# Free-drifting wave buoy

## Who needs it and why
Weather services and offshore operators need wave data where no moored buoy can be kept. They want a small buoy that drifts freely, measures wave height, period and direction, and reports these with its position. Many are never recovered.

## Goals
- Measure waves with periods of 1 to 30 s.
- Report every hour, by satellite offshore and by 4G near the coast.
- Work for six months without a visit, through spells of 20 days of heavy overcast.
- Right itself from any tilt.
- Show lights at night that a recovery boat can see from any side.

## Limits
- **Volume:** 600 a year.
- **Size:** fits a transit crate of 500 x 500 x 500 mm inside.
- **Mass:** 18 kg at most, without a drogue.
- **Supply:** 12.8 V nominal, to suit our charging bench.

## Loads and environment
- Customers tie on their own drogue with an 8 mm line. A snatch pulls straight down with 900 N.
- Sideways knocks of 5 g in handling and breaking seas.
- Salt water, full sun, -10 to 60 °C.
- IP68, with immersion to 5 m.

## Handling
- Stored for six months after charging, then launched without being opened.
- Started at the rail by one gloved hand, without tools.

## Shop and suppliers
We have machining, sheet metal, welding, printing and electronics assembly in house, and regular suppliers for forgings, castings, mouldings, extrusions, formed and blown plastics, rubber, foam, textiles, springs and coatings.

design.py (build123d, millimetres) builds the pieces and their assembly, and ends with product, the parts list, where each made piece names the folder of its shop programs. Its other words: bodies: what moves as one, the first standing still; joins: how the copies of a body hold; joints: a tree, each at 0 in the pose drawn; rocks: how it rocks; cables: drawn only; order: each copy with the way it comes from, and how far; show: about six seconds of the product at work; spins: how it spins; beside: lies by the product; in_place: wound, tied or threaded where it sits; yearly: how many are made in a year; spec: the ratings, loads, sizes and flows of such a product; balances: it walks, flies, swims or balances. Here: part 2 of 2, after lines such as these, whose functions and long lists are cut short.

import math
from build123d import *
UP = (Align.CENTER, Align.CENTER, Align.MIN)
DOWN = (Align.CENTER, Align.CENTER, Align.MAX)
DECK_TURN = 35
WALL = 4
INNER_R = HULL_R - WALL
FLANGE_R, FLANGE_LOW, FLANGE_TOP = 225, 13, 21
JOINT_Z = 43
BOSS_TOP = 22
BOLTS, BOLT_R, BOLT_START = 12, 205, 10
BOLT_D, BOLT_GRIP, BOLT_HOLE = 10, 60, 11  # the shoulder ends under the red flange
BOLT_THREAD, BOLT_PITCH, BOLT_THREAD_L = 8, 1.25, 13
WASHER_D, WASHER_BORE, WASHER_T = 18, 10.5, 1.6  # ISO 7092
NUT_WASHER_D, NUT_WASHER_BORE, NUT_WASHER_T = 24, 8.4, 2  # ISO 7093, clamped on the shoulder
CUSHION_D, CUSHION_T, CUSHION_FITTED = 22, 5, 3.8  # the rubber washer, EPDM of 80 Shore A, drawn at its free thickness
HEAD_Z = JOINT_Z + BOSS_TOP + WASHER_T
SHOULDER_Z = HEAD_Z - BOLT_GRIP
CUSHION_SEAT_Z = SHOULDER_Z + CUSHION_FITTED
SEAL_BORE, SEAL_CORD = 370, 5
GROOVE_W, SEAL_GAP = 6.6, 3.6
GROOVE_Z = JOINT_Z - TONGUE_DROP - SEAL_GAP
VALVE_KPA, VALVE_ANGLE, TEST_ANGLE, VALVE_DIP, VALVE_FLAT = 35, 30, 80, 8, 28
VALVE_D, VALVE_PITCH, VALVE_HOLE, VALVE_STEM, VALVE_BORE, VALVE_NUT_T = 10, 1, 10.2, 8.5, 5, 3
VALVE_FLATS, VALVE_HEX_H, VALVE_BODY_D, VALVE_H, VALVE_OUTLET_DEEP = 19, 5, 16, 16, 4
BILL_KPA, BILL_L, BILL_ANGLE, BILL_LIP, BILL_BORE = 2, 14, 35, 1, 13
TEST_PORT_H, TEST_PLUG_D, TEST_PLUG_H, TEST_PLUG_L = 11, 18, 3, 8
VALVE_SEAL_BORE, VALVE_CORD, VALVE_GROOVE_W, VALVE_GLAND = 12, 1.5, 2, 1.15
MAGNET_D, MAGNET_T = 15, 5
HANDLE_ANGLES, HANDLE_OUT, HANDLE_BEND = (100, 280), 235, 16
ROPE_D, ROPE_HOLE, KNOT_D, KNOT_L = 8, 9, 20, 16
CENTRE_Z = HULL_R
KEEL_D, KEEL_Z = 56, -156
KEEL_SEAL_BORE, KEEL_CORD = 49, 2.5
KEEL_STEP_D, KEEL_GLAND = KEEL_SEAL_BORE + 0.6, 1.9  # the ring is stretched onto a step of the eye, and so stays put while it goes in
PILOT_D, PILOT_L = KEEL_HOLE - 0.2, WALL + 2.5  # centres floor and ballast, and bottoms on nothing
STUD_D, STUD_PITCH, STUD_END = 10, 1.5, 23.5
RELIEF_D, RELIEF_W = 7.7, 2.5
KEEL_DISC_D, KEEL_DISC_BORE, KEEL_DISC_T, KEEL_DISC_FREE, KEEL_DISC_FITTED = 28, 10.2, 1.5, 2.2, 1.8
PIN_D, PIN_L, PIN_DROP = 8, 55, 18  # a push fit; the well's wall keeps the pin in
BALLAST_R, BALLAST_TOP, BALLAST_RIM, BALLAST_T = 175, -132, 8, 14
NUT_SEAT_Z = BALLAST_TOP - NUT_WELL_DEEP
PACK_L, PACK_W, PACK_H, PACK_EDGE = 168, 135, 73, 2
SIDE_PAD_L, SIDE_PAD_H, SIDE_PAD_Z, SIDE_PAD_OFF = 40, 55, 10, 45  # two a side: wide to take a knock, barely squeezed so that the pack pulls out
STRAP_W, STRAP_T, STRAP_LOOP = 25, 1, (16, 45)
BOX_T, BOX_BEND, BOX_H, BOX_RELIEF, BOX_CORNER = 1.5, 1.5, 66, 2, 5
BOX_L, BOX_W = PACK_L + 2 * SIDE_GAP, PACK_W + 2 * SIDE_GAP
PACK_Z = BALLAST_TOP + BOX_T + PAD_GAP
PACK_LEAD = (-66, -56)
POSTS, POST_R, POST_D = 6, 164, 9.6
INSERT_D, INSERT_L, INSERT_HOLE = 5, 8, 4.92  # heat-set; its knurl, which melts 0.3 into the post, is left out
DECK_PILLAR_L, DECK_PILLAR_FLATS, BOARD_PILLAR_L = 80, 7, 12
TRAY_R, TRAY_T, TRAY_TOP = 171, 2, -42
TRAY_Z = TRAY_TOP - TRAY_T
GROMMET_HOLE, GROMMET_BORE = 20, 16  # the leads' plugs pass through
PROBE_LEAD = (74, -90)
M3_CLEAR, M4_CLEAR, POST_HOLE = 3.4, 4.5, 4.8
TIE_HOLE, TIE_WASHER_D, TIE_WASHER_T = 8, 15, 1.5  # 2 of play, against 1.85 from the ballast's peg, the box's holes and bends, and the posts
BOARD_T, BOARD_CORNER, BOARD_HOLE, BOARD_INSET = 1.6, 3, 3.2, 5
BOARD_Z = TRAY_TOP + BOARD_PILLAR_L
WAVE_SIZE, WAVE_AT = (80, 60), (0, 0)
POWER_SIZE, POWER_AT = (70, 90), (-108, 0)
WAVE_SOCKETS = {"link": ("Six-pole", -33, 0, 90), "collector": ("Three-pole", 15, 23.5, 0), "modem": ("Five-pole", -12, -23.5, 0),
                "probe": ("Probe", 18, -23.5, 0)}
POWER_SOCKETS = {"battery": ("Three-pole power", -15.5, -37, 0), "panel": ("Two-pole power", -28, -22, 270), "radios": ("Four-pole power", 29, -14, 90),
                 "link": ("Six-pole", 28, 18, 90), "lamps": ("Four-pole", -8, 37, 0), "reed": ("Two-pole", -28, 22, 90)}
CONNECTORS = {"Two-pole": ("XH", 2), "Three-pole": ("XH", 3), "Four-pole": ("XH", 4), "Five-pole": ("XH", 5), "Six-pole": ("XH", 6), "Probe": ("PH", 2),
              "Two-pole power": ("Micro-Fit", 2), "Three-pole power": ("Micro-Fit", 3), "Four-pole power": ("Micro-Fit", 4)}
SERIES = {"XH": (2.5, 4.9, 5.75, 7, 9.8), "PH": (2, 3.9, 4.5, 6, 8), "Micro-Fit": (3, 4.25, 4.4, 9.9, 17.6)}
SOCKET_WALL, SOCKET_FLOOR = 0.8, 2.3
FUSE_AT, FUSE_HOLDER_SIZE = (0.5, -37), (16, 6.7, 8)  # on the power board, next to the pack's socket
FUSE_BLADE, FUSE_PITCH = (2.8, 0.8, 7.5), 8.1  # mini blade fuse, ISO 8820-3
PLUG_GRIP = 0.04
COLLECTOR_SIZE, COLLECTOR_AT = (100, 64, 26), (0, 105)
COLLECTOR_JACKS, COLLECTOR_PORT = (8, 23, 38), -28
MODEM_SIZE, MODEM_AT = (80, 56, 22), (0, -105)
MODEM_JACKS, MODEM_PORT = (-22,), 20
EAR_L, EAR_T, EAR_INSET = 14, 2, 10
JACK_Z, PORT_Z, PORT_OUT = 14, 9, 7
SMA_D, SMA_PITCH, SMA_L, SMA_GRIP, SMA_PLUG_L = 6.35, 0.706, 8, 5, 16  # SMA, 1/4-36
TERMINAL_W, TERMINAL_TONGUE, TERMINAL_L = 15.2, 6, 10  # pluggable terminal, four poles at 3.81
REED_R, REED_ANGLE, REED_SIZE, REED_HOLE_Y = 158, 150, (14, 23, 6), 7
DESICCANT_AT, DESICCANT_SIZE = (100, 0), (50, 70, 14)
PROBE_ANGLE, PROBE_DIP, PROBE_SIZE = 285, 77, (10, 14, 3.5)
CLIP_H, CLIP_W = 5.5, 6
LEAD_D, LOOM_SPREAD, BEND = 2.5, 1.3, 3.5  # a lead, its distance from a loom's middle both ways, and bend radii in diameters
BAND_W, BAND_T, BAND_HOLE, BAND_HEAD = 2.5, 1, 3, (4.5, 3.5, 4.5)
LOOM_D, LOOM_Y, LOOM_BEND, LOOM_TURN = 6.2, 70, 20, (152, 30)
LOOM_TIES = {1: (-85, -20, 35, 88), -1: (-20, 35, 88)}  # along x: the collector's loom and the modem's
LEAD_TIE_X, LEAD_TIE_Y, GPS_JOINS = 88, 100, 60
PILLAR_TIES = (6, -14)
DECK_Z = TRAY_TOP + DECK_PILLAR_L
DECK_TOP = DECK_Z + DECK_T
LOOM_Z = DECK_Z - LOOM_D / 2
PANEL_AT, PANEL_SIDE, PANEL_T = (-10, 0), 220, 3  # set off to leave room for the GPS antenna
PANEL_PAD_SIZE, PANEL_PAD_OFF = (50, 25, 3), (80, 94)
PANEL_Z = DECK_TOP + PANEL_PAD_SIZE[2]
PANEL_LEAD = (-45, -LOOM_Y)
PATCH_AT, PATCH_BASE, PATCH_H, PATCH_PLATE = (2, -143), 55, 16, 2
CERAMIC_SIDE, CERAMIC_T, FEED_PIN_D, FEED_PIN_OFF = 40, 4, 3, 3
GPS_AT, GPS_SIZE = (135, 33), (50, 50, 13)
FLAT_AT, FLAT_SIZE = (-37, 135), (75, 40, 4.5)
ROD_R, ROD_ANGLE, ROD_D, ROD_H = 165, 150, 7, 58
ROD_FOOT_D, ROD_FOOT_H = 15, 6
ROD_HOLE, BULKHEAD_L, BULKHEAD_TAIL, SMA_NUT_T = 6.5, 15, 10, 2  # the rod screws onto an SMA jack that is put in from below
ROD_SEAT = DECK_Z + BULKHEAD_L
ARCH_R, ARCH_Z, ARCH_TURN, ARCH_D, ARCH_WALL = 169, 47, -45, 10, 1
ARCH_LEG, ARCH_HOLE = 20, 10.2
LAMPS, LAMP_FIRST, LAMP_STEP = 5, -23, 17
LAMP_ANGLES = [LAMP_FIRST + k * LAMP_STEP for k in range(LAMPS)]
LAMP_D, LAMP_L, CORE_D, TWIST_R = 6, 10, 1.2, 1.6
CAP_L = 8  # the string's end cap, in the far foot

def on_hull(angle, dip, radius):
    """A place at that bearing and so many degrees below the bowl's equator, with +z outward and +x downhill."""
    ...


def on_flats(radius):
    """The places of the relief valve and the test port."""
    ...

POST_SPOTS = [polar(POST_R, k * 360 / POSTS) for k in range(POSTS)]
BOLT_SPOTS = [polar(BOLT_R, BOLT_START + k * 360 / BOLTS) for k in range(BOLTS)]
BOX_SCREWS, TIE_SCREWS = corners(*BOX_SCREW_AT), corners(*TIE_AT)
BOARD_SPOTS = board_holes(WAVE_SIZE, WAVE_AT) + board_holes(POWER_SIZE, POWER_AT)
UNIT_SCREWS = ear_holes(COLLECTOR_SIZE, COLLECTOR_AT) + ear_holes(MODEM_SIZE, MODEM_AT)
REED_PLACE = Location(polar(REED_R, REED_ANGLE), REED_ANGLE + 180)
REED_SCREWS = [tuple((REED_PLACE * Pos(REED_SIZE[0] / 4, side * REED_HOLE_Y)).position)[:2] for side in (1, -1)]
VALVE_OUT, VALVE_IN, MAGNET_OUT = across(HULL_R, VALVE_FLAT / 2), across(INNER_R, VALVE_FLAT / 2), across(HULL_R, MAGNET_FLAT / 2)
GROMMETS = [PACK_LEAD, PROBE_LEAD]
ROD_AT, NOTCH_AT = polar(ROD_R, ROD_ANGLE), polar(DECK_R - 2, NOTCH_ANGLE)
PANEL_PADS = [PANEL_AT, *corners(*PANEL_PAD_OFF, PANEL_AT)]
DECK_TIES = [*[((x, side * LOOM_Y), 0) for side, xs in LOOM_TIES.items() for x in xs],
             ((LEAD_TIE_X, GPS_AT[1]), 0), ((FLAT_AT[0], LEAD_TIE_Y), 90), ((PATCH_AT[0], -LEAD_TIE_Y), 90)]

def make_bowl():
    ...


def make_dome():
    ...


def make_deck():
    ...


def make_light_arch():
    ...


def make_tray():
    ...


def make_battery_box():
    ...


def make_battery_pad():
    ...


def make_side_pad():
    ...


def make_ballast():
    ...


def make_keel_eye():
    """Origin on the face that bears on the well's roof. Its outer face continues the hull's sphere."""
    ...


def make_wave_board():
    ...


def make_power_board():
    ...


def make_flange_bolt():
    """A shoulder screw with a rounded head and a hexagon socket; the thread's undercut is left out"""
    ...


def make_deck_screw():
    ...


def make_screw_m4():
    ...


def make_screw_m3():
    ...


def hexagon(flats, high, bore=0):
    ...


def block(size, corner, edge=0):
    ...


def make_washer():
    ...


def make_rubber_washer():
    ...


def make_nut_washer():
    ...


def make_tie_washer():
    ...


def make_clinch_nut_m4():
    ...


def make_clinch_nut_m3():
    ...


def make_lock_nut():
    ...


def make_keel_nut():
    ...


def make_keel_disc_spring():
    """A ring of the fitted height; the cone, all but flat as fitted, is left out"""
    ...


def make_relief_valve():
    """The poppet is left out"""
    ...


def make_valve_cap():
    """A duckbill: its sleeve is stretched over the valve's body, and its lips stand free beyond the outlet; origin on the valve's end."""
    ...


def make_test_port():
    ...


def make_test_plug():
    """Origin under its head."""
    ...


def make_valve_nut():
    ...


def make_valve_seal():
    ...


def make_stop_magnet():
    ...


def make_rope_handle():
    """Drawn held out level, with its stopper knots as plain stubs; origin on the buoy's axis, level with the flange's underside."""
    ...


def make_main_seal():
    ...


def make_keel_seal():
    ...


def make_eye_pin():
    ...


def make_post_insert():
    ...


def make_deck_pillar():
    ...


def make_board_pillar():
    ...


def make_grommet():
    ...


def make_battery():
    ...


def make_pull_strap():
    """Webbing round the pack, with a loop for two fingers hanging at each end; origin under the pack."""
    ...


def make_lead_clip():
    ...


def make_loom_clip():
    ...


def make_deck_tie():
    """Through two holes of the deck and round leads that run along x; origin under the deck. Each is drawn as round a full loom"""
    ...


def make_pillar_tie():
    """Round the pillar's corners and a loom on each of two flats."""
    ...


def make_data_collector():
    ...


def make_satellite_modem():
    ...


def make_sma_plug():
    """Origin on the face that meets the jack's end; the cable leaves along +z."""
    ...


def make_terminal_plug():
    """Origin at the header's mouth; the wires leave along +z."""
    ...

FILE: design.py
def board_plug(kind, grip=PLUG_GRIP):
    """A crimp housing, keyed by two ribs; origin under the middle of its socket."""
    series, poles = CONNECTORS[kind]
    pitch, ends, width, high, mated = SERIES[series]
    row = (poles - 1) * pitch
    with BuildPart() as plug:
        with Locations((0, 0, SOCKET_FLOOR)):
            Box(row + ends - 2 * SOCKET_WALL + grip, width - 2 * SOCKET_WALL + grip, mated - SOCKET_FLOOR, align=UP)
        with Locations(*[(side * (row + 1) / 2, (width - SOCKET_WALL) / 2, SOCKET_FLOOR + 1) for side in (1, -1)]):
            Box(1, SOCKET_WALL, mated - SOCKET_FLOOR - 1, align=UP)
        if series == "Micro-Fit":
            with Locations((0, 0, high)):
                Box(row + ends, width, mated - high, align=UP)
            with Locations((0, -width / 2 - 1.5, high - 4)):
                Box(3.4, 1, mated - high + 3, align=UP)
            with Locations((0, -width / 2 - 0.5, high + 1)):
                Box(3.4, 1, 1.5, align=UP)
    return plug.part


def board_socket(kind):
    series, poles = CONNECTORS[kind]
    pitch, ends, width, high, _ = SERIES[series]
    with BuildPart() as socket:
        Box((poles - 1) * pitch + ends, width, high, align=UP)
        add(board_plug(kind, 0), mode=Mode.SUBTRACT)
    return socket.part


def make_two_pole_socket():
    return board_socket("Two-pole")


def make_three_pole_socket():
    return board_socket("Three-pole")


def make_four_pole_socket():
    return board_socket("Four-pole")


def make_five_pole_socket():
    return board_socket("Five-pole")


def make_six_pole_socket():
    return board_socket("Six-pole")


def make_probe_socket():
    return board_socket("Probe")


def make_two_pole_power_socket():
    return board_socket("Two-pole power")


def make_three_pole_power_socket():
    return board_socket("Three-pole power")


def make_four_pole_power_socket():
    return board_socket("Four-pole power")


def make_two_pole_plug():
    return board_plug("Two-pole")


def make_three_pole_plug():
    return board_plug("Three-pole")


def make_four_pole_plug():
    return board_plug("Four-pole")


def make_five_pole_plug():
    return board_plug("Five-pole")


def make_six_pole_plug():
    return board_plug("Six-pole")


def make_probe_plug():
    return board_plug("Probe")


def make_two_pole_power_plug():
    return board_plug("Two-pole power")


def make_three_pole_power_plug():
    return board_plug("Three-pole power")


def make_four_pole_power_plug():
    return board_plug("Four-pole power")


def make_fuse():
    """Mini blade fuse; origin under its body."""
    with BuildPart() as fuse:
        Box(11, 3.8, 8.8, align=UP)
        with GridLocations(FUSE_PITCH, 0, 2, 1):
            Box(*FUSE_BLADE, align=DOWN)
    return fuse.part


def make_fuse_holder():
    with BuildPart() as holder:
        add(block(FUSE_HOLDER_SIZE, 0.5))
        with Locations((0, 0, FUSE_HOLDER_SIZE[2])), GridLocations(FUSE_PITCH, 0, 2, 1):
            Box(FUSE_BLADE[0], FUSE_BLADE[1] - PLUG_GRIP, FUSE_BLADE[2], align=DOWN, mode=Mode.SUBTRACT)
    return holder.part


def make_reed_switch():
    length, width, high = REED_SIZE
    with BuildPart() as reed:
        add(block((length, width, EAR_T), 1))
        with Locations((-length / 4 - 0.5, 0)):
            Box(length / 2 - 1, width - 2, high, align=UP)
        with Locations((length / 4, REED_HOLE_Y), (length / 4, -REED_HOLE_Y)):
            Hole(M3_CLEAR / 2)
    return reed.part


def make_desiccant():
    return block(DESICCANT_SIZE, 8, 6)


def make_leak_probe():
    """Origin on the bowl's inside, to which its adhesive back conforms."""
    with BuildPart() as probe:
        add(block(PROBE_SIZE, 2, 1))
        with Locations((0, 0, INNER_R)):
            Sphere(INNER_R, rotation=(90, 0, 0), mode=Mode.INTERSECT)
    return probe.part


def make_solar_panel():
    return block((PANEL_SIDE, PANEL_SIDE, PANEL_T), 2, 1)


def make_panel_pad():
    return block(PANEL_PAD_SIZE, 1)


def make_patch_antenna():
    """The shield can and the ground plate."""
    with BuildPart() as base:
        add(block((PATCH_BASE - 2, PATCH_BASE - 2, PATCH_H - PATCH_PLATE), 1))
        with Locations((0, 0, PATCH_H - PATCH_PLATE)):
            add(block((PATCH_BASE, PATCH_BASE, PATCH_PLATE), 1))
    return base.part


def make_patch_ceramic():
    """With the head of its feed pin."""
    with BuildPart() as ceramic:
        add(block((CERAMIC_SIDE, CERAMIC_SIDE, CERAMIC_T), 3, 0.5))
        with Locations((0, FEED_PIN_OFF, CERAMIC_T)):
            Cone(FEED_PIN_D / 2, FEED_PIN_D / 4, 0.8, align=UP)
    return ceramic.part


def make_gps_antenna():
    return block(GPS_SIZE, 3, 1)


def make_flat_antenna():
    return block(FLAT_SIZE, 1)


def make_rod_antenna():
    """Origin on the face that meets the jack's end."""
    with BuildPart() as rod:
        Cylinder(ROD_D / 2, DECK_TOP + ROD_H - ROD_SEAT, align=UP)
        fillet(rod.edges().group_by(Axis.Z)[-1], 3)
        with Locations((0, 0, -SMA_GRIP)):
            Cylinder(4.2, SMA_L, align=UP)
        # a flat foot covers the jack's nut
        with Locations((0, 0, DECK_TOP + 0.5 - ROD_SEAT)):
            Cylinder(ROD_FOOT_D / 2, ROD_FOOT_H, align=UP)
            Cylinder(5, ROD_SEAT - SMA_GRIP - DECK_TOP - 0.5, align=UP, mode=Mode.SUBTRACT)
        Cylinder(SMA_D / 2, SMA_GRIP, align=DOWN, mode=Mode.SUBTRACT)
    return rod.part


def make_bulkhead_jack():
    """Origin on its shoulder; the cable leaves along -z."""
    with BuildPart() as jack:
        Cylinder(SMA_D / 2, BULKHEAD_L, align=UP)
        Cylinder(2.2, BULKHEAD_TAIL, align=DOWN)
        with Locations((0, 0, -SMA_NUT_T)):
            add(hexagon(8, SMA_NUT_T))
    return jack.part


def make_antenna_nut():
    return hexagon(8, SMA_NUT_T, SMA_D)


def make_lamp():
    """An LED and its resistor in a bead of resin, lying along the string."""
    with BuildPart() as lamp:
        Cylinder(LAMP_D / 2, LAMP_L, rotation=(0, 90, 0))
        fillet(lamp.edges().filter_by(GeomType.CIRCLE), 1)
    return lamp.part


def make_string_cap():
    """Origin on the tube's end."""
    with BuildPart() as cap:
        Cylinder(ARCH_D / 2 - ARCH_WALL - 0.05, CAP_L, align=UP)
        Cylinder(ARCH_D / 2, 1.5, align=DOWN)
    return cap.part


# ---------------------------------------------------------------- places

BUOY = Location((0, 0, CENTRE_Z), (0, 0, DECK_TURN))


def at(spot, z, turn=0):
    return BUOY * Location((*spot, z), (0, 0, turn))


def under(spot, z, turn=0):
    return at(spot, z, turn) * Rot(180, 0, 0)


def on_board(centre, x, y, turn=0):
    return at((centre[0] + x, centre[1] + y), BOARD_Z + BOARD_T, turn)


def socket_places(sockets, centre):
    return {name: (kind, on_board(centre, x, y, turn)) for name, (kind, x, y, turn) in sockets.items()}


def front(unit, size, x, z, out):
    """A place on a radio's connector face, with +z pointing away from it."""
    return unit * Location((x, -size[1] / 2 - out, z), (90, 0, 0))


AXIS = (0, 0)
WAVE, POWER = socket_places(WAVE_SOCKETS, WAVE_AT), socket_places(POWER_SOCKETS, POWER_AT)
SOCKETS = {kind: [place for its_kind, place in (*WAVE.values(), *POWER.values()) if its_kind == kind] for kind in CONNECTORS}
FUSE_HOLDER = on_board(POWER_AT, *FUSE_AT)
COLLECTOR, MODEM = at(COLLECTOR_AT, TRAY_TOP), at(MODEM_AT, TRAY_TOP, 180)
JACKS = [front(COLLECTOR, COLLECTOR_SIZE, x, JACK_Z, SMA_L) for x in COLLECTOR_JACKS] + [front(MODEM, MODEM_SIZE, x, JACK_Z, SMA_L) for x in MODEM_JACKS]
PORTS = [front(COLLECTOR, COLLECTOR_SIZE, COLLECTOR_PORT, PORT_Z, PORT_OUT), front(MODEM, MODEM_SIZE, MODEM_PORT, PORT_Z, PORT_OUT)]
KEEL = at(AXIS, KEEL_Z)
EYE_PIN = KEEL * Location((0, PIN_L / 2, -PIN_DROP), (90, 0, 0))
VALVE, TEST_PORT = [BUOY * place for place in on_flats(VALVE_OUT)]
VALVE_NUT, TEST_NUT = [BUOY * place * Rot(180, 0, 0) for place in on_flats(VALVE_IN)]
TEST_PLUG = TEST_PORT * Pos(0, 0, TEST_PORT_H)
PROBE = BUOY * on_hull(PROBE_ANGLE, PROBE_DIP, INNER_R) * Rot(0, 180, 0)
REED = at(AXIS, TRAY_TOP) * REED_PLACE
ARCH = at(AXIS, ARCH_Z, ARCH_TURN)
LAMP_PLACES = [ARCH * Rot(0, angle, 0) * Pos(0, 0, ARCH_R) for angle in LAMP_ANGLES]
STRING_CAP = ARCH * Pos(ARCH_R, 0, -ARCH_LEG)
SIDE_PADS = [at(AXIS, BALLAST_TOP + SIDE_PAD_Z + SIDE_PAD_H / 2, turn) * Location((side * SIDE_PAD_OFF, span / 2, 0), (90, 0, 0))
             for turn, span in ((0, BOX_W), (90, BOX_L), (180, BOX_W), (270, BOX_L)) for side in (1, -1)]
MAGNET_LAID = Pos(0, FLANGE_R - 50, 0)

# Clips, each turned the way its leads run: on the radios' lids, on the tray and on the battery box
COLLECTOR_LID, MODEM_LID = TRAY_TOP + COLLECTOR_SIZE[2], TRAY_TOP + MODEM_SIZE[2]
TRAY_LOOM_CLIPS = {"collector lid": at((38, 120), COLLECTOR_LID, 180), "modem lid": at((28, -118), MODEM_LID, 180),
                   "pack": at((POWER_AT[0] + POWER_SOCKETS["battery"][1], -88), TRAY_TOP, 90),
                   "collector loom": at((145, 60), TRAY_TOP, 110), "modem loom": at((145, -60), TRAY_TOP, -110)}
TRAY_LEAD_CLIPS = {"lamps": at((-35, 121), COLLECTOR_LID, 180), "panel lid": at((-28, -119), MODEM_LID, 180), "panel": at((-146, -64), TRAY_TOP, 90),
                   "modem supply": at((-55, -26), TRAY_TOP, -90), "collector supply": at((-55, 24), TRAY_TOP, 90), "probe": at((75, -43), TRAY_TOP, 180)}
BOX_CLIP = at((60, -BOX_W / 2 - BOX_T), -90) * Rot(90, 0, 0) * Rot(0, 0, 90)
CLIPS = {**TRAY_LOOM_CLIPS, **TRAY_LEAD_CLIPS, "probe box": BOX_CLIP}

if __name__ == "__main__":
    bolt, washer, nut, m4, m3 = make_flange_bolt(), make_washer(), make_lock_nut(), make_screw_m4(), make_screw_m3()
    lamp, pad, clinch = make_lamp(), make_battery_pad(), make_clinch_nut_m4()
    assembly = Compound(children=[
        at(AXIS, 0) * make_bowl(),  # Bowl-1
        at(AXIS, JOINT_Z) * make_dome(),  # Dome-1
        at(AXIS, GROOVE_Z + SEAL_GAP / 2) * make_main_seal(),  # Main seal-1
        *[at(p, HEAD_Z) * bolt for p in BOLT_SPOTS],  # Flange bolt
        *[at(p, JOINT_Z + BOSS_TOP) * washer for p in BOLT_SPOTS],  # Washer
        *[at(p, (SHOULDER_Z + CUSHION_SEAT_Z - CUSHION_T) / 2) * make_rubber_washer() for p in BOLT_SPOTS],  # Rubber washer
        *[under(p, SHOULDER_Z) * make_nut_washer() for p in BOLT_SPOTS],  # Nut washer
        *[under(p, SHOULDER_Z - NUT_WASHER_T) * nut for p in BOLT_SPOTS],  # Lock nut
        VALVE * make_relief_valve(),  # Relief valve-1
        VALVE * Pos(0, 0, VALVE_H) * make_valve_cap(),  # Valve cap-1
        TEST_PORT * make_test_port(),  # Test port-1
        TEST_PLUG * make_test_plug(),  # Test plug-1
        *[place * Pos(0, 0, VALVE_GLAND / 2) * make_valve_seal() for place in (VALVE, TEST_PORT, TEST_PLUG * Rot(180, 0, 0))],  # Valve seal
        *[place * make_valve_nut() for place in (VALVE_NUT, TEST_NUT)],  # Valve nut
        MAGNET_LAID * make_stop_magnet(),  # Stop magnet-1
        *[at(AXIS, FLANGE_TOP - WALL, angle) * make_rope_handle() for angle in HANDLE_ANGLES],  # Rope handle
        at(AXIS, 0) * make_ballast(),  # Ballast-1
        at(AXIS, KEEL_Z - KEEL_GLAND / 2) * make_keel_seal(),  # Keel seal-1
        KEEL * make_keel_eye(),  # Keel eye-1
        EYE_PIN * make_eye_pin(),  # Eye pin-1
        at(AXIS, NUT_SEAT_Z) * make_keel_disc_spring(),  # Keel disc spring-1
        at(AXIS, NUT_SEAT_Z + KEEL_DISC_FITTED) * make_keel_nut(),  # Keel nut-1
        at(AXIS, BALLAST_TOP) * make_battery_box(),  # Battery box-1
        *[under(p, TRAY_Z - BOX_T) * clinch for p in TIE_SCREWS],  # Clinch nut M4
        *[at(p, BALLAST_TOP + BOX_T) * m4 for p in BOX_SCREWS],  # Screw M4
        at(AXIS, BALLAST_TOP + BOX_T) * pad,  # Battery pad-1
        under(AXIS, TRAY_Z) * pad,  # Battery pad-2
        *[place * make_side_pad() for place in SIDE_PADS],  # Side pad
        at(AXIS, PACK_Z) * make_battery(),  # Battery-1
        at(AXIS, PACK_Z) * make_pull_strap(),  # Pull strap-1
        PROBE * make_leak_probe(),  # Leak probe-1
        *[at(p, TRAY_Z) * make_post_insert() for p in POST_SPOTS],  # Post insert
        at(AXIS, TRAY_Z) * make_tray(),  # Tray-1
        *[under(p, TRAY_Z) * clinch for p in UNIT_SCREWS],  # Clinch nut M4
        *[under(p, TRAY_Z) * make_clinch_nut_m3() for p in REED_SCREWS],  # Clinch nut M3
        *[at(p, TRAY_Z) * make_grommet() for p in GROMMETS],  # Grommet
        *[at(p, TRAY_TOP) * make_board_pillar() for p in BOARD_SPOTS],  # Board pillar
        *[under(p, TRAY_Z) * m3 for p in BOARD_SPOTS],  # Screw M3
        at(WAVE_AT, BOARD_Z) * make_wave_board(),  # Wave board-1
        at(POWER_AT, BOARD_Z) * make_power_board(),  # Power board-1
        *[at(p, BOARD_Z + BOARD_T) * m3 for p in BOARD_SPOTS],  # Screw M3
        *[place * make_two_pole_socket() for place in SOCKETS["Two-pole"]],  # Two-pole socket
        *[place * make_three_pole_socket() for place in SOCKETS["Three-pole"]],  # Three-pole socket
        *[place * make_four_pole_socket() for place in SOCKETS["Four-pole"]],  # Four-pole socket
        *[place * make_five_pole_socket() for place in SOCKETS["Five-pole"]],  # Five-pole socket
        *[place * make_six_pole_socket() for place in SOCKETS["Six-pole"]],  # Six-pole socket
        *[place * make_probe_socket() for place in SOCKETS["Probe"]],  # Probe socket
        *[place * make_two_pole_power_socket() for place in SOCKETS["Two-pole power"]],  # Two-pole power socket
        *[place * make_three_pole_power_socket() for place in SOCKETS["Three-pole power"]],  # Three-pole power socket
        *[place * make_four_pole_power_socket() for place in SOCKETS["Four-pole power"]],  # Four-pole power socket
        *[place * make_two_pole_plug() for place in SOCKETS["Two-pole"]],  # Two-pole plug
        *[place * make_three_pole_plug() for place in SOCKETS["Three-pole"]],  # Three-pole plug
        *[place * make_four_pole_plug() for place in SOCKETS["Four-pole"]],  # Four-pole plug
        *[place * make_five_pole_plug() for place in SOCKETS["Five-pole"]],  # Five-pole plug
        *[place * make_six_pole_plug() for place in SOCKETS["Six-pole"]],  # Six-pole plug
        *[place * make_probe_plug() for place in SOCKETS["Probe"]],  # Probe plug
        *[place * make_two_pole_power_plug() for place in SOCKETS["Two-pole power"]],  # Two-pole power plug
        *[place * make_three_pole_power_plug() for place in SOCKETS["Three-pole power"]],  # Three-pole power plug
        *[place * make_four_pole_power_plug() for place in SOCKETS["Four-pole power"]],  # Four-pole power plug
        COLLECTOR * make_data_collector(),  # Data collector-1
        MODEM * make_satellite_modem(),  # Satellite modem-1
        *[place * make_sma_plug() for place in JACKS],  # SMA plug
        *[place * make_terminal_plug() for place in PORTS],  # Terminal plug
        FUSE_HOLDER * make_fuse_holder(),  # Fuse holder-1
        FUSE_HOLDER * Pos(0, 0, FUSE_HOLDER_SIZE[2]) * make_fuse(),  # Fuse-1
        *[at(p, TRAY_TOP + EAR_T) * m4 for p in UNIT_SCREWS],  # Screw M4
        REED * make_reed_switch(),  # Reed switch-1
        *[at(p, TRAY_TOP + EAR_T) * m3 for p in REED_SCREWS],  # Screw M3
        at(DESICCANT_AT, TRAY_TOP) * make_desiccant(),  # Desiccant-1
        *[at(p, TRAY_TOP) * make_deck_pillar() for p in POST_SPOTS],  # Deck pillar
        *[at(p, TRAY_TOP) * make_tie_washer() for p in TIE_SCREWS],  # Tie washer
        *[at(p, TRAY_TOP + TIE_WASHER_T) * m4 for p in TIE_SCREWS],  # Screw M4
        at(AXIS, DECK_Z) * make_deck(),  # Deck-1
        *[at(p, DECK_TOP) * make_deck_screw() for p in POST_SPOTS],  # Deck screw
        *[at(p, DECK_TOP) * make_panel_pad() for p in PANEL_PADS],  # Panel pad
        at(PANEL_AT, PANEL_Z) * make_solar_panel(),  # Solar panel-1
        at(PATCH_AT, DECK_TOP) * make_patch_antenna(),  # Patch antenna-1
        at(PATCH_AT, DECK_TOP + PATCH_H) * make_patch_ceramic(),  # Patch ceramic-1
        at(GPS_AT, DECK_TOP) * make_gps_antenna(),  # GPS antenna-1
        at(FLAT_AT, DECK_TOP) * make_flat_antenna(),  # Flat antenna-1
        at(ROD_AT, DECK_Z) * make_bulkhead_jack(),  # Bulkhead jack-1
        at(ROD_AT, DECK_TOP) * make_antenna_nut(),  # Antenna nut-1
        at(ROD_AT, ROD_SEAT) * make_rod_antenna(),  # Rod antenna-1
        ARCH * make_light_arch(),  # Light arch-1
        LAMP_PLACES[0] * lamp,  # Blue LED-1
        LAMP_PLACES[1] * lamp,  # White LED-1
        LAMP_PLACES[2] * lamp,  # Green LED-1
        LAMP_PLACES[3] * lamp,  # Pink LED-1
        LAMP_PLACES[4] * lamp,  # Blue LED-2
        STRING_CAP * make_string_cap(),  # String cap-1
        *[at(p, DECK_Z, turn) * make_deck_tie() for p, turn in DECK_TIES],  # Deck tie
        *[at(POST_SPOTS[0], z) * make_pillar_tie() for z in PILLAR_TIES],  # Pillar tie
        *[place * make_loom_clip() for place in TRAY_LOOM_CLIPS.values()],  # Loom clip
        *[place * make_lead_clip() for place in (*TRAY_LEAD_CLIPS.values(), BOX_CLIP)],  # Lead clip
    ])


# ---------------------------------------------------------------- leads

def point(place, *local):
    return (place * Pos(*local)).position


def level(p, z):
    """The point over or under p at that height."""
    return Vector(p.X, p.Y, CENTRE_Z + z)


def spot(x, y, z):
    return at((x, y), z).position


def pin(socket, offset=0):
    """Where a wire leaves a socket's plug, so many pitches from its middle."""
    pitch, *_, mated = SERIES[CONNECTORS[socket[0]][0]]
    return point(socket[1], offset * pitch, 0, mated)


def into(place, x, length):
    """The last two corners of a lead that drops and runs level into a plug of that length."""
    return [point(place, x, 0, length + 14), point(place, x, 0, length)]


def through(clip, *along):
    """Points on the line through a clip, so far along from it."""
    return [point(CLIPS[clip], x, 0, CLIP_H) for x in along]


def over(start, z, end):
    """From start upright to the height z, across, and upright to end."""
    return [start, level(start, z), level(end, z), end]


def rounded(path, radius=BEND * LEAD_D):
    """Points and headings along a path whose corners are bent to that radius."""
    stops = [(path[0], (path[1] - path[0]).normalized())]
    for before, corner, after in zip(path, path[1:], path[2:]):
        coming, going = (corner - before).normalized(), (after - corner).normalized()
        half = math.radians(coming.get_angle(going)) / 2
        if half > 0.01:
            cut, crest = radius * math.tan(half), corner + (going - coming).normalized() * (radius / math.cos(half) - radius)
            stops += [(corner - coming * cut, coming), *[(crest, (coming + going).normalized())] * (half > 0.5), (corner + going * cut, going)]
    return stops + [(path[-1], (path[-1] - path[-2]).normalized())]


def beside(stops, offset):
    """The run of a core that starts at that offset from a loom's middle and keeps its place in it."""
    run, last = [], stops[0][1]
    for p, way in stops:
        offset, last = offset - (last + way) * (offset.dot(way) / (1 + last.dot(way))), way
        run.append((p + offset, way))
    return run


def cable(d, colour, stops):
    return {"d": d, "finish": f"{colour} plastic", "through": [["hull", list(p), list(way)] for p, way in stops]}


def lead(d, colour, path):
    return cable(d, colour, rounded(path, BEND * d))


def deck_lead(radio, head, joins, slot, past, tail):
    """A lead of the deck: along head, into its quarter (slot) of that radio's loom at x = joins, through the deck's ties, over to the pillar
    and down it, through the clips on the tray and on the radio's lid, so far past the last, and along tail."""
    side, low, lid = (1 if radio == "collector" else -1), f"{radio} loom", f"{radio} lid"
    last_tie, pillar = LOOM_TIES[side][-1], (POST_R, side * (DECK_PILLAR_FLATS + LOOM_D) / 2)
    middle = rounded([*[spot(x, side * LOOM_Y, LOOM_Z) for x in (last_tie, last_tie + 10)], spot(LOOM_TURN[0], side * LOOM_Y, LOOM_TURN[1]),
                      spot(*pillar, LOOM_TURN[1]), spot(*pillar, TRAY_TOP + CLIP_H), *through(low, -10, 25), *through(lid, -45, 0)], LOOM_BEND)
    corner, start = [spot(x, side * LOOM_Y + slot[0] * LOOM_SPREAD, LOOM_Z + slot[1] * LOOM_SPREAD) for x in (joins, last_tie)]
    loom = beside(middle, start - middle[0][0])
    end, way = loom[-1]
    return rounded([*head, corner, start])[:-1] + loom + rounded([end, end + way * past, *tail])[1:]


def from_deck(hole):
    return [spot(*hole, DECK_TOP), spot(*hole, LOOM_Z)]


def down_to(jack):
    corner, end = into(jack, 0, SMA_PLUG_L - SMA_GRIP)
    return [level(corner, -6), corner, end]


def antenna_leads():
    rod = [spot(*ROD_AT, DECK_Z - BULKHEAD_TAIL), spot(*ROD_AT, 12)]
    gps = [*from_deck(GPS_AT), spot(GPS_JOINS, GPS_AT[1], LOOM_Z)]
    return [cable(LEAD_D, "black", stops) for stops in (
        deck_lead("collector", gps, GPS_JOINS, (-1, 1), 18, down_to(JACKS[2])),
        deck_lead("collector", rod, -100, (-1, -1), 24, down_to(JACKS[1])),
        deck_lead("collector", from_deck(FLAT_AT), FLAT_AT[0], (1, 1), 30, down_to(JACKS[0])),
        deck_lead("modem", from_deck(PATCH_AT), PATCH_AT[0], (-1, -1), 18, down_to(JACKS[3])))]


def panel_lead():
    before, after = through("panel", -16, 14)
    tail = [*through("panel lid", -14, 22), spot(-128, -100, -14), before, *over(after, 2, pin(POWER["panel"]))]
    return cable(LEAD_D, "black", deck_lead("modem", [spot(*PANEL_LEAD, PANEL_Z), spot(*PANEL_LEAD, LOOM_Z)], -28, (1, 1), 20, tail))


def lamp_wires(side, colour):
    """One core of the lamp string, twisted half a turn from lamp to lamp: from its plug up one foot of the arch, and down the other to the cap."""
    gap = math.degrees(LAMP_L / 2 / ARCH_R)

    def on_arch(angle):
        phase = math.pi * (angle - LAMP_FIRST) / LAMP_STEP
        return point(ARCH * Rot(0, angle, 0), 0, side * TWIST_R * math.cos(phase), ARCH_R + side * TWIST_R * math.sin(phase))

    def run(first, last):
        steps = math.ceil(4 * abs(last - first) / LAMP_STEP)
        angles, way = [first + (last - first) * k / steps for k in range(steps + 1)], math.copysign(0.1, last - first)
        return [(on_arch(a), (on_arch(a + way) - on_arch(a - way)).normalized()) for a in angles]

    mouth, plug = point(ARCH, -ARCH_R, 0, -ARCH_LEG), pin(POWER["lamps"])
    middle = deck_lead("collector", [mouth, level(mouth, 12)], -100, (1, -1), 30, [*through("lamps", -14, 22), level(plug, 0), plug])
    offset = (on_arch(-90) - level(mouth, ARCH_Z)) * (CORE_D / 2 / TWIST_R)
    cap = level(on_arch(90), ARCH_Z - ARCH_LEG + CAP_L)
    wires = [run(LAMP_ANGLES[0] - gap, -90) + beside(middle, offset), *[run(a + gap, b - gap) for a, b in zip(LAMP_ANGLES, LAMP_ANGLES[1:])],
             run(LAMP_ANGLES[-1] + gap, 90) + [(cap, Vector(BELOW))]]
    return [cable(CORE_D, colour, stops) for stops in wires]


def pack_leads():
    """280 long, in one plug: it is fed through the grommet while the tray is still 100 over the bowl's rim, and the slack is clipped down after."""
    start, (before, after) = spot(*PACK_LEAD, PACK_Z + PACK_H), through("pack", -18, 22)
    loop = [spot(x, y, TRAY_TOP + CLIP_H) for x, y in ((PACK_LEAD[0], -100), (PACK_LEAD[0], -128), (-100, -128))]
    middle = rounded([start, level(start, -12), *loop, before, *over(after, 8, pin(POWER["battery"]))], 11)
    return [cable(LEAD_D, colour, beside(middle, spot(side * LOOM_SPREAD, 0, 0) - spot(0, 0, 0))) for side, colour in ((1, "red"), (-1, "black"))]


def supply_lead(radio, offset, before, after, port):
    drop, turn = through(f"{radio} supply", -before, after)
    return lead(3, "red", [*over(pin(POWER["radios"], offset), 2, drop), turn, *[point(port, offset * -3.81, 0, TERMINAL_L + out) for out in (17, 0)]])


def signal_lead(socket, x, port):
    corner, end = into(port, x, TERMINAL_L)
    return lead(3, "blue", [*over(pin(socket), -3, corner), end])


def reed_lead():
    start, turn = [point(REED, -REED_SIZE[0] / 4 - 0.5, y, REED_SIZE[2] / 2) for y in (1 - REED_SIZE[1] / 2, -REED_SIZE[1])]
    return lead(1.6, "black", [start, *over(turn, -9, pin(POWER["reed"]))])


def probe_lead():
    """Up the gap between ballast and bowl; from the clip on the box it has 280, to be fed through the tray like the pack's."""
    wall = [(BUOY * on_hull(PROBE_ANGLE, dip, INNER_R - 2.2)).position for dip in range(PROBE_DIP - 7, 45, -6)]
    before, after = through("probe", -45, 30)
    return lead(LEAD_D, "black", [point(PROBE, PROBE_SIZE[0] / 2, 0, 2), *wall, *through("probe box", -20, 12), spot(*PROBE_LEAD, -62), spot(*PROBE_LEAD, -22),
                                  spot(120, -70, -34), before, *over(after, -8, pin(WAVE["probe"]))])


def copies(name, first, last=None):
    """Copies 1 to first of a piece, or first to last."""
    return [f"{name}-{k}" for k in (range(first, last + 1) if last else range(1, first + 1))]


def put(names, way=(0, 0, 1), travel=30):
    return {"put": names, "from": list(way), "travel": travel}


def heading(place):
    return list(point(place, 0, 0, 1) - place.position)


def tapped(d, pitch, start, end, male=False):
    return {"male": male, "d": d, "pitch": pitch, "from": list(start), "to": list(end)}


def jack_threads(size, jacks):
    return [tapped(SMA_D, SMA_PITCH, (x, -size[1] / 2, JACK_Z), (x, -size[1] / 2 - SMA_L, JACK_Z), True) for x in jacks]


BELOW = (0, 0, -1)

STEM_THREAD = tapped(VALVE_D, VALVE_PITCH, (0, 0, 0), (0, 0, -VALVE_STEM), True)
LAMP_COPIES = ["Blue LED-1", "White LED-1", "Green LED-1", "Pink LED-1", "Blue LED-2"]
BOX_NUTS, TRAY_NUTS = copies("Clinch nut M4", 4), copies("Clinch nut M4", 5, 12) + copies("Clinch nut M3", 2)
PLUGS = [name for kind in CONNECTORS for name in copies(f"{kind} plug", len(SOCKETS[kind]))]
TRAY_CLIPS = copies("Loom clip", 3, 5) + copies("Lead clip", 3, 6)
COLLECTOR_CLIPS, MODEM_CLIPS = ["Loom clip-1", "Lead clip-1"], ["Loom clip-2", "Lead clip-2"]
DECK_TIE_COPIES, PILLAR_TIE_COPIES = copies("Deck tie", len(DECK_TIES)), copies("Pillar tie", len(PILLAR_TIES))
PANEL_PAD_COPIES = copies("Panel pad", len(PANEL_PADS))
CATALOGUE = {"XH": ("JST XH header B{}B-XH-A, 3 A", "JST XH plug XHP-{}, 3 A", "white"), "PH": ("JST PH header B{}B-PH-K, 2 A", "JST PH plug PHR-{}, 2 A", "white"),
             "Micro-Fit": ("Molex Micro-Fit 3.0 header 43650-0{}15, 5 A", "Molex Micro-Fit 3.0 plug 43645-0{}00 with latch, 5 A", "black")}


def sockets_of(board):
    return [f"{kind} socket-{SOCKETS[kind].index(place) + 1}" for kind, place in board.values()]


product = {
    "name": "Drifting wave monitoring buoy",
    "yearly": 600,
    "pieces": {
        "Bowl": {"folder": "bowl", "material": "ASA", "finish": "#a8121a plastic"},
        "Dome": {"folder": "dome", "material": "PC", "finish": "clear"},
        "Deck": {"folder": "deck", "material": "PC", "finish": "#a8121a plastic"},
        "Light arch": {"folder": "light_arch", "material": "PC", "finish": "clear"},
        "Tray": {"folder": "tray", "material": "stainless steel 316", "finish": "stainless steel"},
        "Battery box": {"folder": "battery_box", "material": "stainless steel 316", "finish": "stainless steel"},
        "Battery pad": {"folder": "battery_pad", "material": "foam", "finish": "black foam"},
        "Side pad": {"folder": "side_pad", "material": "foam", "finish": "black foam"},
        "Ballast": {"folder": "ballast", "material": "brass CC754S", "finish": "brass"},
        "Keel eye": {"folder": "keel_eye", "material": "stainless steel 316", "finish": "stainless steel",
                     "threads": [tapped(STUD_D, STUD_PITCH, (0, 0, PILOT_L + RELIEF_W), (0, 0, STUD_END), True)]},
        "Wave board": {"folder": "wave_board", "material": "FR4", "finish": "green plastic"},
        "Power board": {"folder": "power_board", "material": "FR4", "finish": "green plastic"},
        "Flange bolt": {"bought": f"shoulder screw {BOLT_D} x {BOLT_GRIP} with thread M{BOLT_THREAD}, ISO 7379", "material": "stainless steel 316", "finish": "stainless steel",
                        "threads": [tapped(BOLT_THREAD, BOLT_PITCH, (0, 0, -BOLT_GRIP), (0, 0, -BOLT_GRIP - BOLT_THREAD_L), True)]},
        "Washer": {"bought": f"small washer ISO 7092, {WASHER_BORE} x {WASHER_D} x {WASHER_T}", "material": "stainless steel 316", "finish": "stainless steel"},
        "Rubber washer": {"bought": f"rubber washer {WASHER_BORE} x {CUSHION_D} x {CUSHION_T}, 80 Shore A", "material": "rubber EPDM", "finish": "black rubber"},
        "Nut washer": {"bought": f"large washer ISO 7093, {NUT_WASHER_BORE} x {NUT_WASHER_D} x {NUT_WASHER_T}, 300 HV", "material": "stainless steel 316", "finish": "stainless steel"},
        "Tie washer": {"bought": f"fender washer 4.3 x {TIE_WASHER_D} x {TIE_WASHER_T}", "material": "stainless steel 316", "finish": "stainless steel"},
        "Lock nut": {"bought": f"ISO7040 M{BOLT_THREAD}", "material": "stainless steel 316", "finish": "stainless steel"},
        "Keel nut": {"bought": f"ISO7040 M{STUD_D}", "material": "stainless steel 316", "finish": "stainless steel"},
        "Keel disc spring": {"bought": f"disc spring DIN 2093, {KEEL_DISC_D} x {KEEL_DISC_BORE} x {KEEL_DISC_T}, free height {KEEL_DISC_FREE}",
                             "material": "stainless spring steel 301", "finish": "stainless steel"},
        "Relief valve": {"bought": f"submersible pressure relief valve M10 x 1, opening at {VALVE_KPA} kPa", "material": "stainless steel 316",
                         "finish": "stainless steel", "threads": [STEM_THREAD]},
        "Valve cap": {"bought": f"push-on duckbill cap for a spigot of {VALVE_BODY_D}, opening at {BILL_KPA} kPa", "material": "rubber EPDM", "finish": "black rubber"},
        "Test port": {"bought": "bulkhead test port M10 x 1, male and female", "material": "stainless steel 316", "finish": "stainless steel",
                      "threads": [STEM_THREAD, tapped(VALVE_D, VALVE_PITCH, (0, 0, TEST_PORT_H), (0, 0, TEST_PORT_H - TEST_PLUG_L - 1))]},
        "Test plug": {"bought": "sealing plug M10 x 1 with hexagon socket", "material": "stainless steel 316", "finish": "stainless steel",
                      "threads": [tapped(VALVE_D, VALVE_PITCH, (0, 0, 0), (0, 0, -TEST_PLUG_L), True)]},
        "Valve nut": {"bought": "bulkhead lock nut M10 x 1", "material": "stainless steel 316", "finish": "stainless steel",
                      "threads": [tapped(VALVE_D, VALVE_PITCH, (0, 0, 0), (0, 0, VALVE_NUT_T))]},
        "Valve seal": {"bought": f"ORING {VALVE_SEAL_BORE}x{VALVE_CORD}", "material": "rubber EPDM", "finish": "black rubber"},
        "Stop magnet": {"bought": f"MAGNET {MAGNET_D}x{MAGNET_T}"},
        "Rope handle": {"bought": f"braided polyester rope {ROPE_D}, cut to 500, ends sealed", "material": "fabric", "finish": "black fabric"},
        "Pull strap": {"bought": f"sewn pull strap of polyester webbing {STRAP_W} x {STRAP_T}", "material": "fabric", "finish": "black fabric"},
        "Lead clip": {"bought": "self-adhesive ratchet cable clip for 2 to 4 mm", "material": "PA6", "finish": "white plastic"},
        "Loom clip": {"bought": "self-adhesive ratchet cable clip for 4 to 7 mm", "material": "PA6", "finish": "white plastic"},
        **{f"{where} tie": {"bought": f"heat-stabilised cable tie {BAND_W} x 100, 125 C", "material": "PA6", "finish": "black plastic"} for where in ("Deck", "Pillar")},
        "Panel pad": {"bought": "acrylic foam tape for 150 C, {} x {} x {}".format(*PANEL_PAD_SIZE), "material": "foam", "finish": "grey foam"},
        # The small screws and the deck pillars are bought with a nylon locking patch, which the standard names leave out
        "Deck screw": {"bought": "ISO7045 M4x12", "material": "stainless steel 316", "finish": "stainless steel"},
        "Screw M4": {"bought": "ISO7045 M4x8", "material": "stainless steel 316", "finish": "stainless steel"},
        "Screw M3": {"bought": "ISO7045 M3x6", "material": "stainless steel 316", "finish": "stainless steel"},
        "Clinch nut M4": {"bought": "CLINCH M4", "finish": "stainless steel"},  # the hardened kind, for stainless sheet
        "Clinch nut M3": {"bought": "CLINCH M3", "finish": "stainless steel"},
        "Post insert": {"bought": f"INSERT M4x{INSERT_L}"},
        "Main seal": {"bought": f"ORING {SEAL_BORE}x{SEAL_CORD}", "material": "silicone", "finish": "white rubber"},
        "Keel seal": {"bought": f"ORING {KEEL_SEAL_BORE}x{KEEL_CORD}", "material": "rubber EPDM", "finish": "black rubber"},
        "Eye pin": {"bought": f"ISO2338 {PIN_D}x{PIN_L}", "material": "stainless steel 316", "finish": "stainless steel"},
        "Deck pillar": {"bought": f"hexagon spacer M4 x {DECK_PILLAR_L}, male-female", "material": "brass C360", "finish": "brass",
                        "threads": [tapped(4, 0.7, (0, 0, 0), (0, 0, -9), True), tapped(4, 0.7, (0, 0, DECK_PILLAR_L), (0, 0, DECK_PILLAR_L - 10))]},
        "Board pillar": {"bought": f"hexagon spacer M3 x {BOARD_PILLAR_L}, tapped through", "material": "brass C360", "finish": "brass",
                         "threads": [tapped(3, 0.5, (0, 0, 0), (0, 0, BOARD_PILLAR_L))]},
        "Grommet": {"bought": f"open grommet {GROMMET_BORE} x {GROMMET_HOLE} for 2 mm sheet", "material": "rubber EPDM", "finish": "black rubber"},
        "Battery": {"bought": "LiFePO4 battery pack 12.8 V 30 Ah with protection board and thermistor", "finish": "#2a62b8 plastic", "grams": 3000},
        "Solar panel": {"bought": "solar panel 24 V 7 W, 48 cells, 220 x 220", "finish": "#1c2440 plastic", "grams": 260},
        "Data collector": {"bought": "4G data collector with GPS and four RS485 channels, 12 V 4 W", "finish": "dark grey paint", "grams": 230,
                           "threads": jack_threads(COLLECTOR_SIZE, COLLECTOR_JACKS)},
        "Satellite modem": {"bought": "satellite short-message modem with TTL port, 12 V 20 W in bursts", "finish": "light grey paint", "grams": 140,
                            "threads": jack_threads(MODEM_SIZE, MODEM_JACKS)},
        "Patch antenna": {"bought": "satellite patch antenna 55 x 55 with coaxial lead", "finish": "stainless steel", "grams": 35},
        "Patch ceramic": {"bought": "satellite patch antenna 55 x 55 with coaxial lead", "finish": "#d8d4dc plastic", "grams": 30},
        "GPS antenna": {"bought": "active GPS antenna 50 x 50 with coaxial lead", "finish": "#d8d4dc plastic", "grams": 40},
        "Flat antenna": {"bought": "adhesive 4G antenna 75 x 40 with coaxial lead", "finish": "#dcdce4 plastic", "grams": 8},
        "Rod antenna": {"bought": "4G rod antenna with SMA plug", "finish": "#d8d4dc plastic", "grams": 6,
                        "threads": [tapped(SMA_D, SMA_PITCH, (0, 0, -SMA_GRIP), (0, 0, 0))]},
        "Bulkhead jack": {"bought": "SMA bulkhead jack with coaxial lead, 50 ohm", "material": "brass C360", "finish": "brass",
                          "threads": [tapped(SMA_D, SMA_PITCH, (0, 0, 0), (0, 0, BULKHEAD_L), True)]},
        "Antenna nut": {"bought": "bulkhead nut 1/4-36", "material": "brass C360", "finish": "brass", "threads": [tapped(SMA_D, SMA_PITCH, (0, 0, 0), (0, 0, SMA_NUT_T))]},
        "SMA plug": {"bought": "SMA crimp plug, 50 ohm", "material": "brass C360", "finish": "brass",
                     "threads": [tapped(SMA_D, SMA_PITCH, (0, 0, -SMA_GRIP), (0, 0, 0))]},
        "Terminal plug": {"bought": "pluggable terminal, 4 poles at 3.81, 8 A", "finish": "green plastic", "grams": 3},
        **{f"{kind} {half}": {"bought": CATALOGUE[series][k].format(poles), "finish": f"{CATALOGUE[series][2]} plastic", "grams": 0.15 * poles}
           for kind, (series, poles) in CONNECTORS.items() for k, half in enumerate(("socket", "plug"))},
        "Fuse holder": {"bought": "board holder for a mini blade fuse, Keystone 3568, 20 A", "finish": "black plastic", "grams": 1.5},
        "Fuse": {"bought": "mini blade fuse 32 V 3 A", "finish": "#7a3fa0 plastic", "grams": 0.5},
        "Reed switch": {"bought": "flanged reed switch, normally open, 0.5 A", "finish": "black plastic", "grams": 4},
        "Leak probe": {"bought": "two-contact water leak probe", "finish": "white plastic", "grams": 4},
        "Desiccant": {"bought": "self-adhesive silica gel bag 30 g", "finish": "white plastic", "grams": 32},
        **{f"{colour} LED": {"bought": f"LED lamp of a ready-wired string, 12 V 15 mA, {colour.lower()}", "finish": f"{shade} plastic", "grams": 0.3}
           for colour, shade in (("Blue", "#38c4ff"), ("White", "#f4f4ff"), ("Green", "#b4ffe0"), ("Pink", "#ffb4ec"))},
        "String cap": {"bought": "end cap for a lamp string in a bore of 8", "material": "PVC", "finish": "clear"},
    },
    "bodies": {"hull": ["Bowl-1"]},
    "joins": [
        # The inserts are melted in, and the clinch nuts' teeth are squeezed into the sheet
        *[[name, "Bowl-1", "press"] for name in copies("Post insert", POSTS)],
        *[[name, "Battery box-1", "press"] for name in BOX_NUTS],
        *[[name, "Tray-1", "press"] for name in TRAY_NUTS],
        # Pads, desiccant, probe and clips stick by their own adhesive backs, and the strap is taped to the pack
        *[[name, "Battery box-1", "glue"] for name in ["Battery pad-1", *copies("Side pad", len(SIDE_PADS)), "Lead clip-7"]],
        *[[name, "Tray-1", "glue"] for name in ["Battery pad-2", "Desiccant-1", *TRAY_CLIPS]],
        *[[name, "Data collector-1", "glue"] for name in COLLECTOR_CLIPS],
        *[[name, "Satellite modem-1", "glue"] for name in MODEM_CLIPS],
        *[[name, "Deck-1", "tie"] for name in DECK_TIE_COPIES],
        *[[name, "Deck pillar-1", "tie"] for name in PILLAR_TIE_COPIES],
        ["Leak probe-1", "Bowl-1", "glue"],
        ["Valve cap-1", "Relief valve-1", "press"],
        # The handles' knots carry the pull; neutral silicone only keeps them tight and in place under the flange
        *[[name, "Bowl-1", "glue"] for name in copies("Rope handle", len(HANDLE_ANGLES))],
        ["Pull strap-1", "Battery-1", "glue"],
        # Sockets and fuse holder are soldered by pins through the boards, which are left out
        *[[name, "Wave board-1", "solder"] for name in sockets_of(WAVE)],
        *[[name, "Power board-1", "solder"] for name in [*sockets_of(POWER), "Fuse holder-1"]],
        # Plugs and fuse hold by spring contacts and catches, and pull out by hand
        *[[name, name.replace("plug", "socket"), "press"] for name in PLUGS],
        ["Terminal plug-1", "Data collector-1", "press"],
        ["Terminal plug-2", "Satellite modem-1", "press"],
        ["Fuse-1", "Fuse holder-1", "press"],
        *[[name, other, "glue"] for name in PANEL_PAD_COPIES for other in ("Deck-1", "Solar panel-1")],
        # The antennas lie on the same tape, counted in their height; the arch and the string's cap are set in neutral silicone
        *[[name, "Deck-1", "glue"] for name in ("Patch antenna-1", "GPS antenna-1", "Flat antenna-1", "Light arch-1")],
        ["String cap-1", "Light arch-1", "glue"],
    ],
    "joints": [],
    "beside": ["Stop magnet-1"],
    "balances": True,  # it has no drive: it floats with the waterline on its red flange, and its ballast keeps it upright
    # Afloat it heaves, drifts, yaws, and tilts any way and rights itself from any angle
    "rocks": {"axis": [0, 1, 0], "centre": [0, 0, CENTRE_Z], "range": [-45, 45]},
    "spins": {"axis": [0, 0, 1], "at": [0, 0, CENTRE_Z]},
    # Rails
    #   solar, 24 V 0.3 A at 25 C, and 17 V 4.4 W at the 90 C that the cells reach under the dome: panel > power board
    #     (charger, 14.2 V 0.5 A at most, held off by the pack's thermistor)
    #   battery, 12.8 V, 2.3 A at most (all loads on a flat pack): pack with its protection board > power board's 3 A fuse
    #   switched 12.8 V: data collector 0.35 A and satellite modem 1.6 A by the radios plug; lamps 0.08 A by the lamps plug
    #   3.3 V, under 50 mA: power board > link > wave board, with the three switch lines and the battery's voltage
    # Signals
    #   wave board (inertial unit, clock, card, humidity) > RS485 > data collector; > TTL > modem; leak probe > wave board
    #   patch > modem; GPS, rod and flat antennas > data collector
    # Stop: for storage the magnet is taped into its seat on the bowl; it closes the reed switch, which shuts down the 3.3 V rail and with it every load.
    #   The pack, charged from the mains through its own plug before the hull is closed, then loses 0.1 mA, and daylight still tops it up.
    # Under the deck the coaxes are RG316, and the other leads are insulated for 125 C.
    # A lead of several cores is one cable here (the pack's black one is minus and thermistor)
    "cables": [
        *pack_leads(),
        panel_lead(),
        supply_lead("modem", -1, 16, 17, PORTS[1]),
        supply_lead("collector", 1, 24, 15, PORTS[0]),
        lead(4, "grey", over(pin(POWER["link"]), -2, pin(WAVE["link"]))),
        signal_lead(WAVE["collector"], 3.81, PORTS[0]),
        signal_lead(WAVE["modem"], -3.81, PORTS[1]),
        *antenna_leads(),
        reed_lead(),
        probe_lead(),
        *lamp_wires(1, "#8c8ca0"),
        *lamp_wires(-1, "#50506c"),
    ],
    "order": [
        {"put": ["Bowl-1"]},
        put(copies("Post insert", POSTS)),
        {"put": copies("Rope handle", len(HANDLE_ANGLES)), "in_place": "threaded"},
        {"group": "valve", "steps": [{"put": ["Relief valve-1"]}, put(["Valve seal-1"], heading(VALVE_NUT), 15)]},
        put(["@valve"], heading(VALVE), 20),
        put(["Valve nut-1"], heading(VALVE_NUT), 15),
        put(["Valve cap-1"], heading(VALVE), 15),
        {"group": "port", "steps": [{"put": ["Test port-1"]}, put(["Valve seal-2"], heading(TEST_NUT), 15), put(["Valve seal-3"], heading(TEST_PORT), 15)]},
        put(["@port"], heading(TEST_PORT), 20),
        put(["Valve nut-2"], heading(TEST_NUT), 15),
        put(["Leak probe-1"], travel=240),
        # The eye, with its ring stretched on, stands on the bench and the bowl on it until the nut is tight.
        {"group": "keel", "steps": [{"put": ["Keel eye-1"]}, put(["Eye pin-1"], heading(EYE_PIN), 60), put(["Keel seal-1"])]},
        put(["@keel"], BELOW, 55),
        put(["Ballast-1"], travel=240),
        put(["Keel disc spring-1"]),
        put(["Keel nut-1"]),
        {"group": "box", "steps": [{"put": ["Battery box-1"]}, put(BOX_NUTS, BELOW, 10), put(["Lead clip-7"], heading(BOX_CLIP), 10)]},
        put(["@box"], travel=200),
        put(copies("Screw M4", 4)),
        put(["Battery pad-1", *copies("Side pad", len(SIDE_PADS))], travel=200),
        {"group": "pack", "steps": [{"put": ["Battery-1"]}, put(["Pull strap-1"], heading(EYE_PIN), 100)]},
        put(["@pack"], travel=200),
        {"group": "wave board", "steps": [{"put": ["Wave board-1"]}, put(sockets_of(WAVE))]},
        {"group": "power board", "steps": [{"put": ["Power board-1"]}, put([*sockets_of(POWER), "Fuse holder-1"])]},
        {"group": "tray", "steps": [
            {"put": ["Tray-1"]},
            put(TRAY_NUTS, BELOW),
            put(copies("Grommet", 2)),
            put(copies("Board pillar", 8)),
            put(copies("Screw M3", 8), BELOW),
            put(["Battery pad-2"], BELOW),
            put(["@wave board"]),
            put(["@power board"]),
            put(["Data collector-1", "Satellite modem-1", "Reed switch-1", "Desiccant-1"], travel=40),
            put(copies("Screw M3", 9, 18)),
            put(copies("Screw M4", 5, 12)),
            put(TRAY_CLIPS + COLLECTOR_CLIPS + MODEM_CLIPS),
            *[put([name], heading(place), 12) for name, place in zip(copies("Terminal plug", 2), PORTS)],
        ]},
        put(["@tray"], travel=120),  # a hand presses it onto the foam while the pillars are started
        put(copies("Deck pillar", POSTS), travel=110),
        put(copies("Tie washer", 4)),
        put(copies("Screw M4", 13, 16)),
        {"group": "deck", "steps": [
            {"put": ["Deck-1"]},
            # The ties are threaded before the panel covers them, and drawn tight from below once the leads lie in them.
            {"put": DECK_TIE_COPIES, "in_place": "threaded"},
            put(PANEL_PAD_COPIES),
            put(["Solar panel-1", "GPS antenna-1", "Flat antenna-1"]),
            put(["Patch antenna-1", "Patch ceramic-1"]),
            put(["Bulkhead jack-1"], BELOW),
            put(["Antenna nut-1"]),
            put(["Rod antenna-1"]),
            put(["Light arch-1"], travel=80),
            # The string is drawn in by its free end, so its plug passes neither tube nor deck.
            {"put": LAMP_COPIES, "in_place": "threaded"},
            put(["String cap-1"], BELOW),
        ]},
        # The plugs hang on their leads. The deck stands tilted on the rim, on a stay, while they go in; the fuse goes in last.
        put(PLUGS),
        *[put([name], heading(place), 10) for name, place in zip(copies("SMA plug", 4), JACKS)],
        {"put": PILLAR_TIE_COPIES, "in_place": "tied"},
        put(["Fuse-1"]),
        put(["@deck"], travel=60),
        put(copies("Deck screw", POSTS)),
        put(["Main seal-1"], travel=200),
        put(["Dome-1"], travel=200),
        put(copies("Washer", BOLTS)),
        put(copies("Flange bolt", BOLTS), travel=80),
        put(copies("Rubber washer", BOLTS), BELOW),
        put(copies("Nut washer", BOLTS), BELOW),
        put(copies("Lock nut", BOLTS), BELOW),
        # The closed hull is leak-tested through the open port, and then plugged.
        put(["Test plug-1"], heading(TEST_PORT), 15),
        put(["Stop magnet-1"]),
    ],
    "show": [
        {"light": True, "seconds": 0.5},
        {"move": {"rock": 25, "spin": 30}, "seconds": 1},
        {"move": {"rock": -25, "spin": 120}, "seconds": 1.5},
        {"move": {"rock": 25, "spin": 210}, "seconds": 1.5},
        {"move": {"rock": -25, "spin": 300}, "seconds": 1.5},
        {"move": {"rock": 0, "spin": 360}, "seconds": 1},
    ],
    "spec": {"size": [2 * FLANGE_R, 2 * FLANGE_R, None], "grams": 18000, "volts": 12.8, "ip": 68, "depth_m": 5,
             "use": "outdoor, wet, salt water", "celsius": [-10, 60],
             "loads": [{"on": "Eye pin-1", "newtons": 900, "way": [0, 0, -1]},  # a drogue's snatch, six times the buoy's weight
                       {"on": "Ballast-1", "newtons": 550, "way": [1, 0, 0]}]},  # ballast, box, pack and tray in a knock of 5 g
}
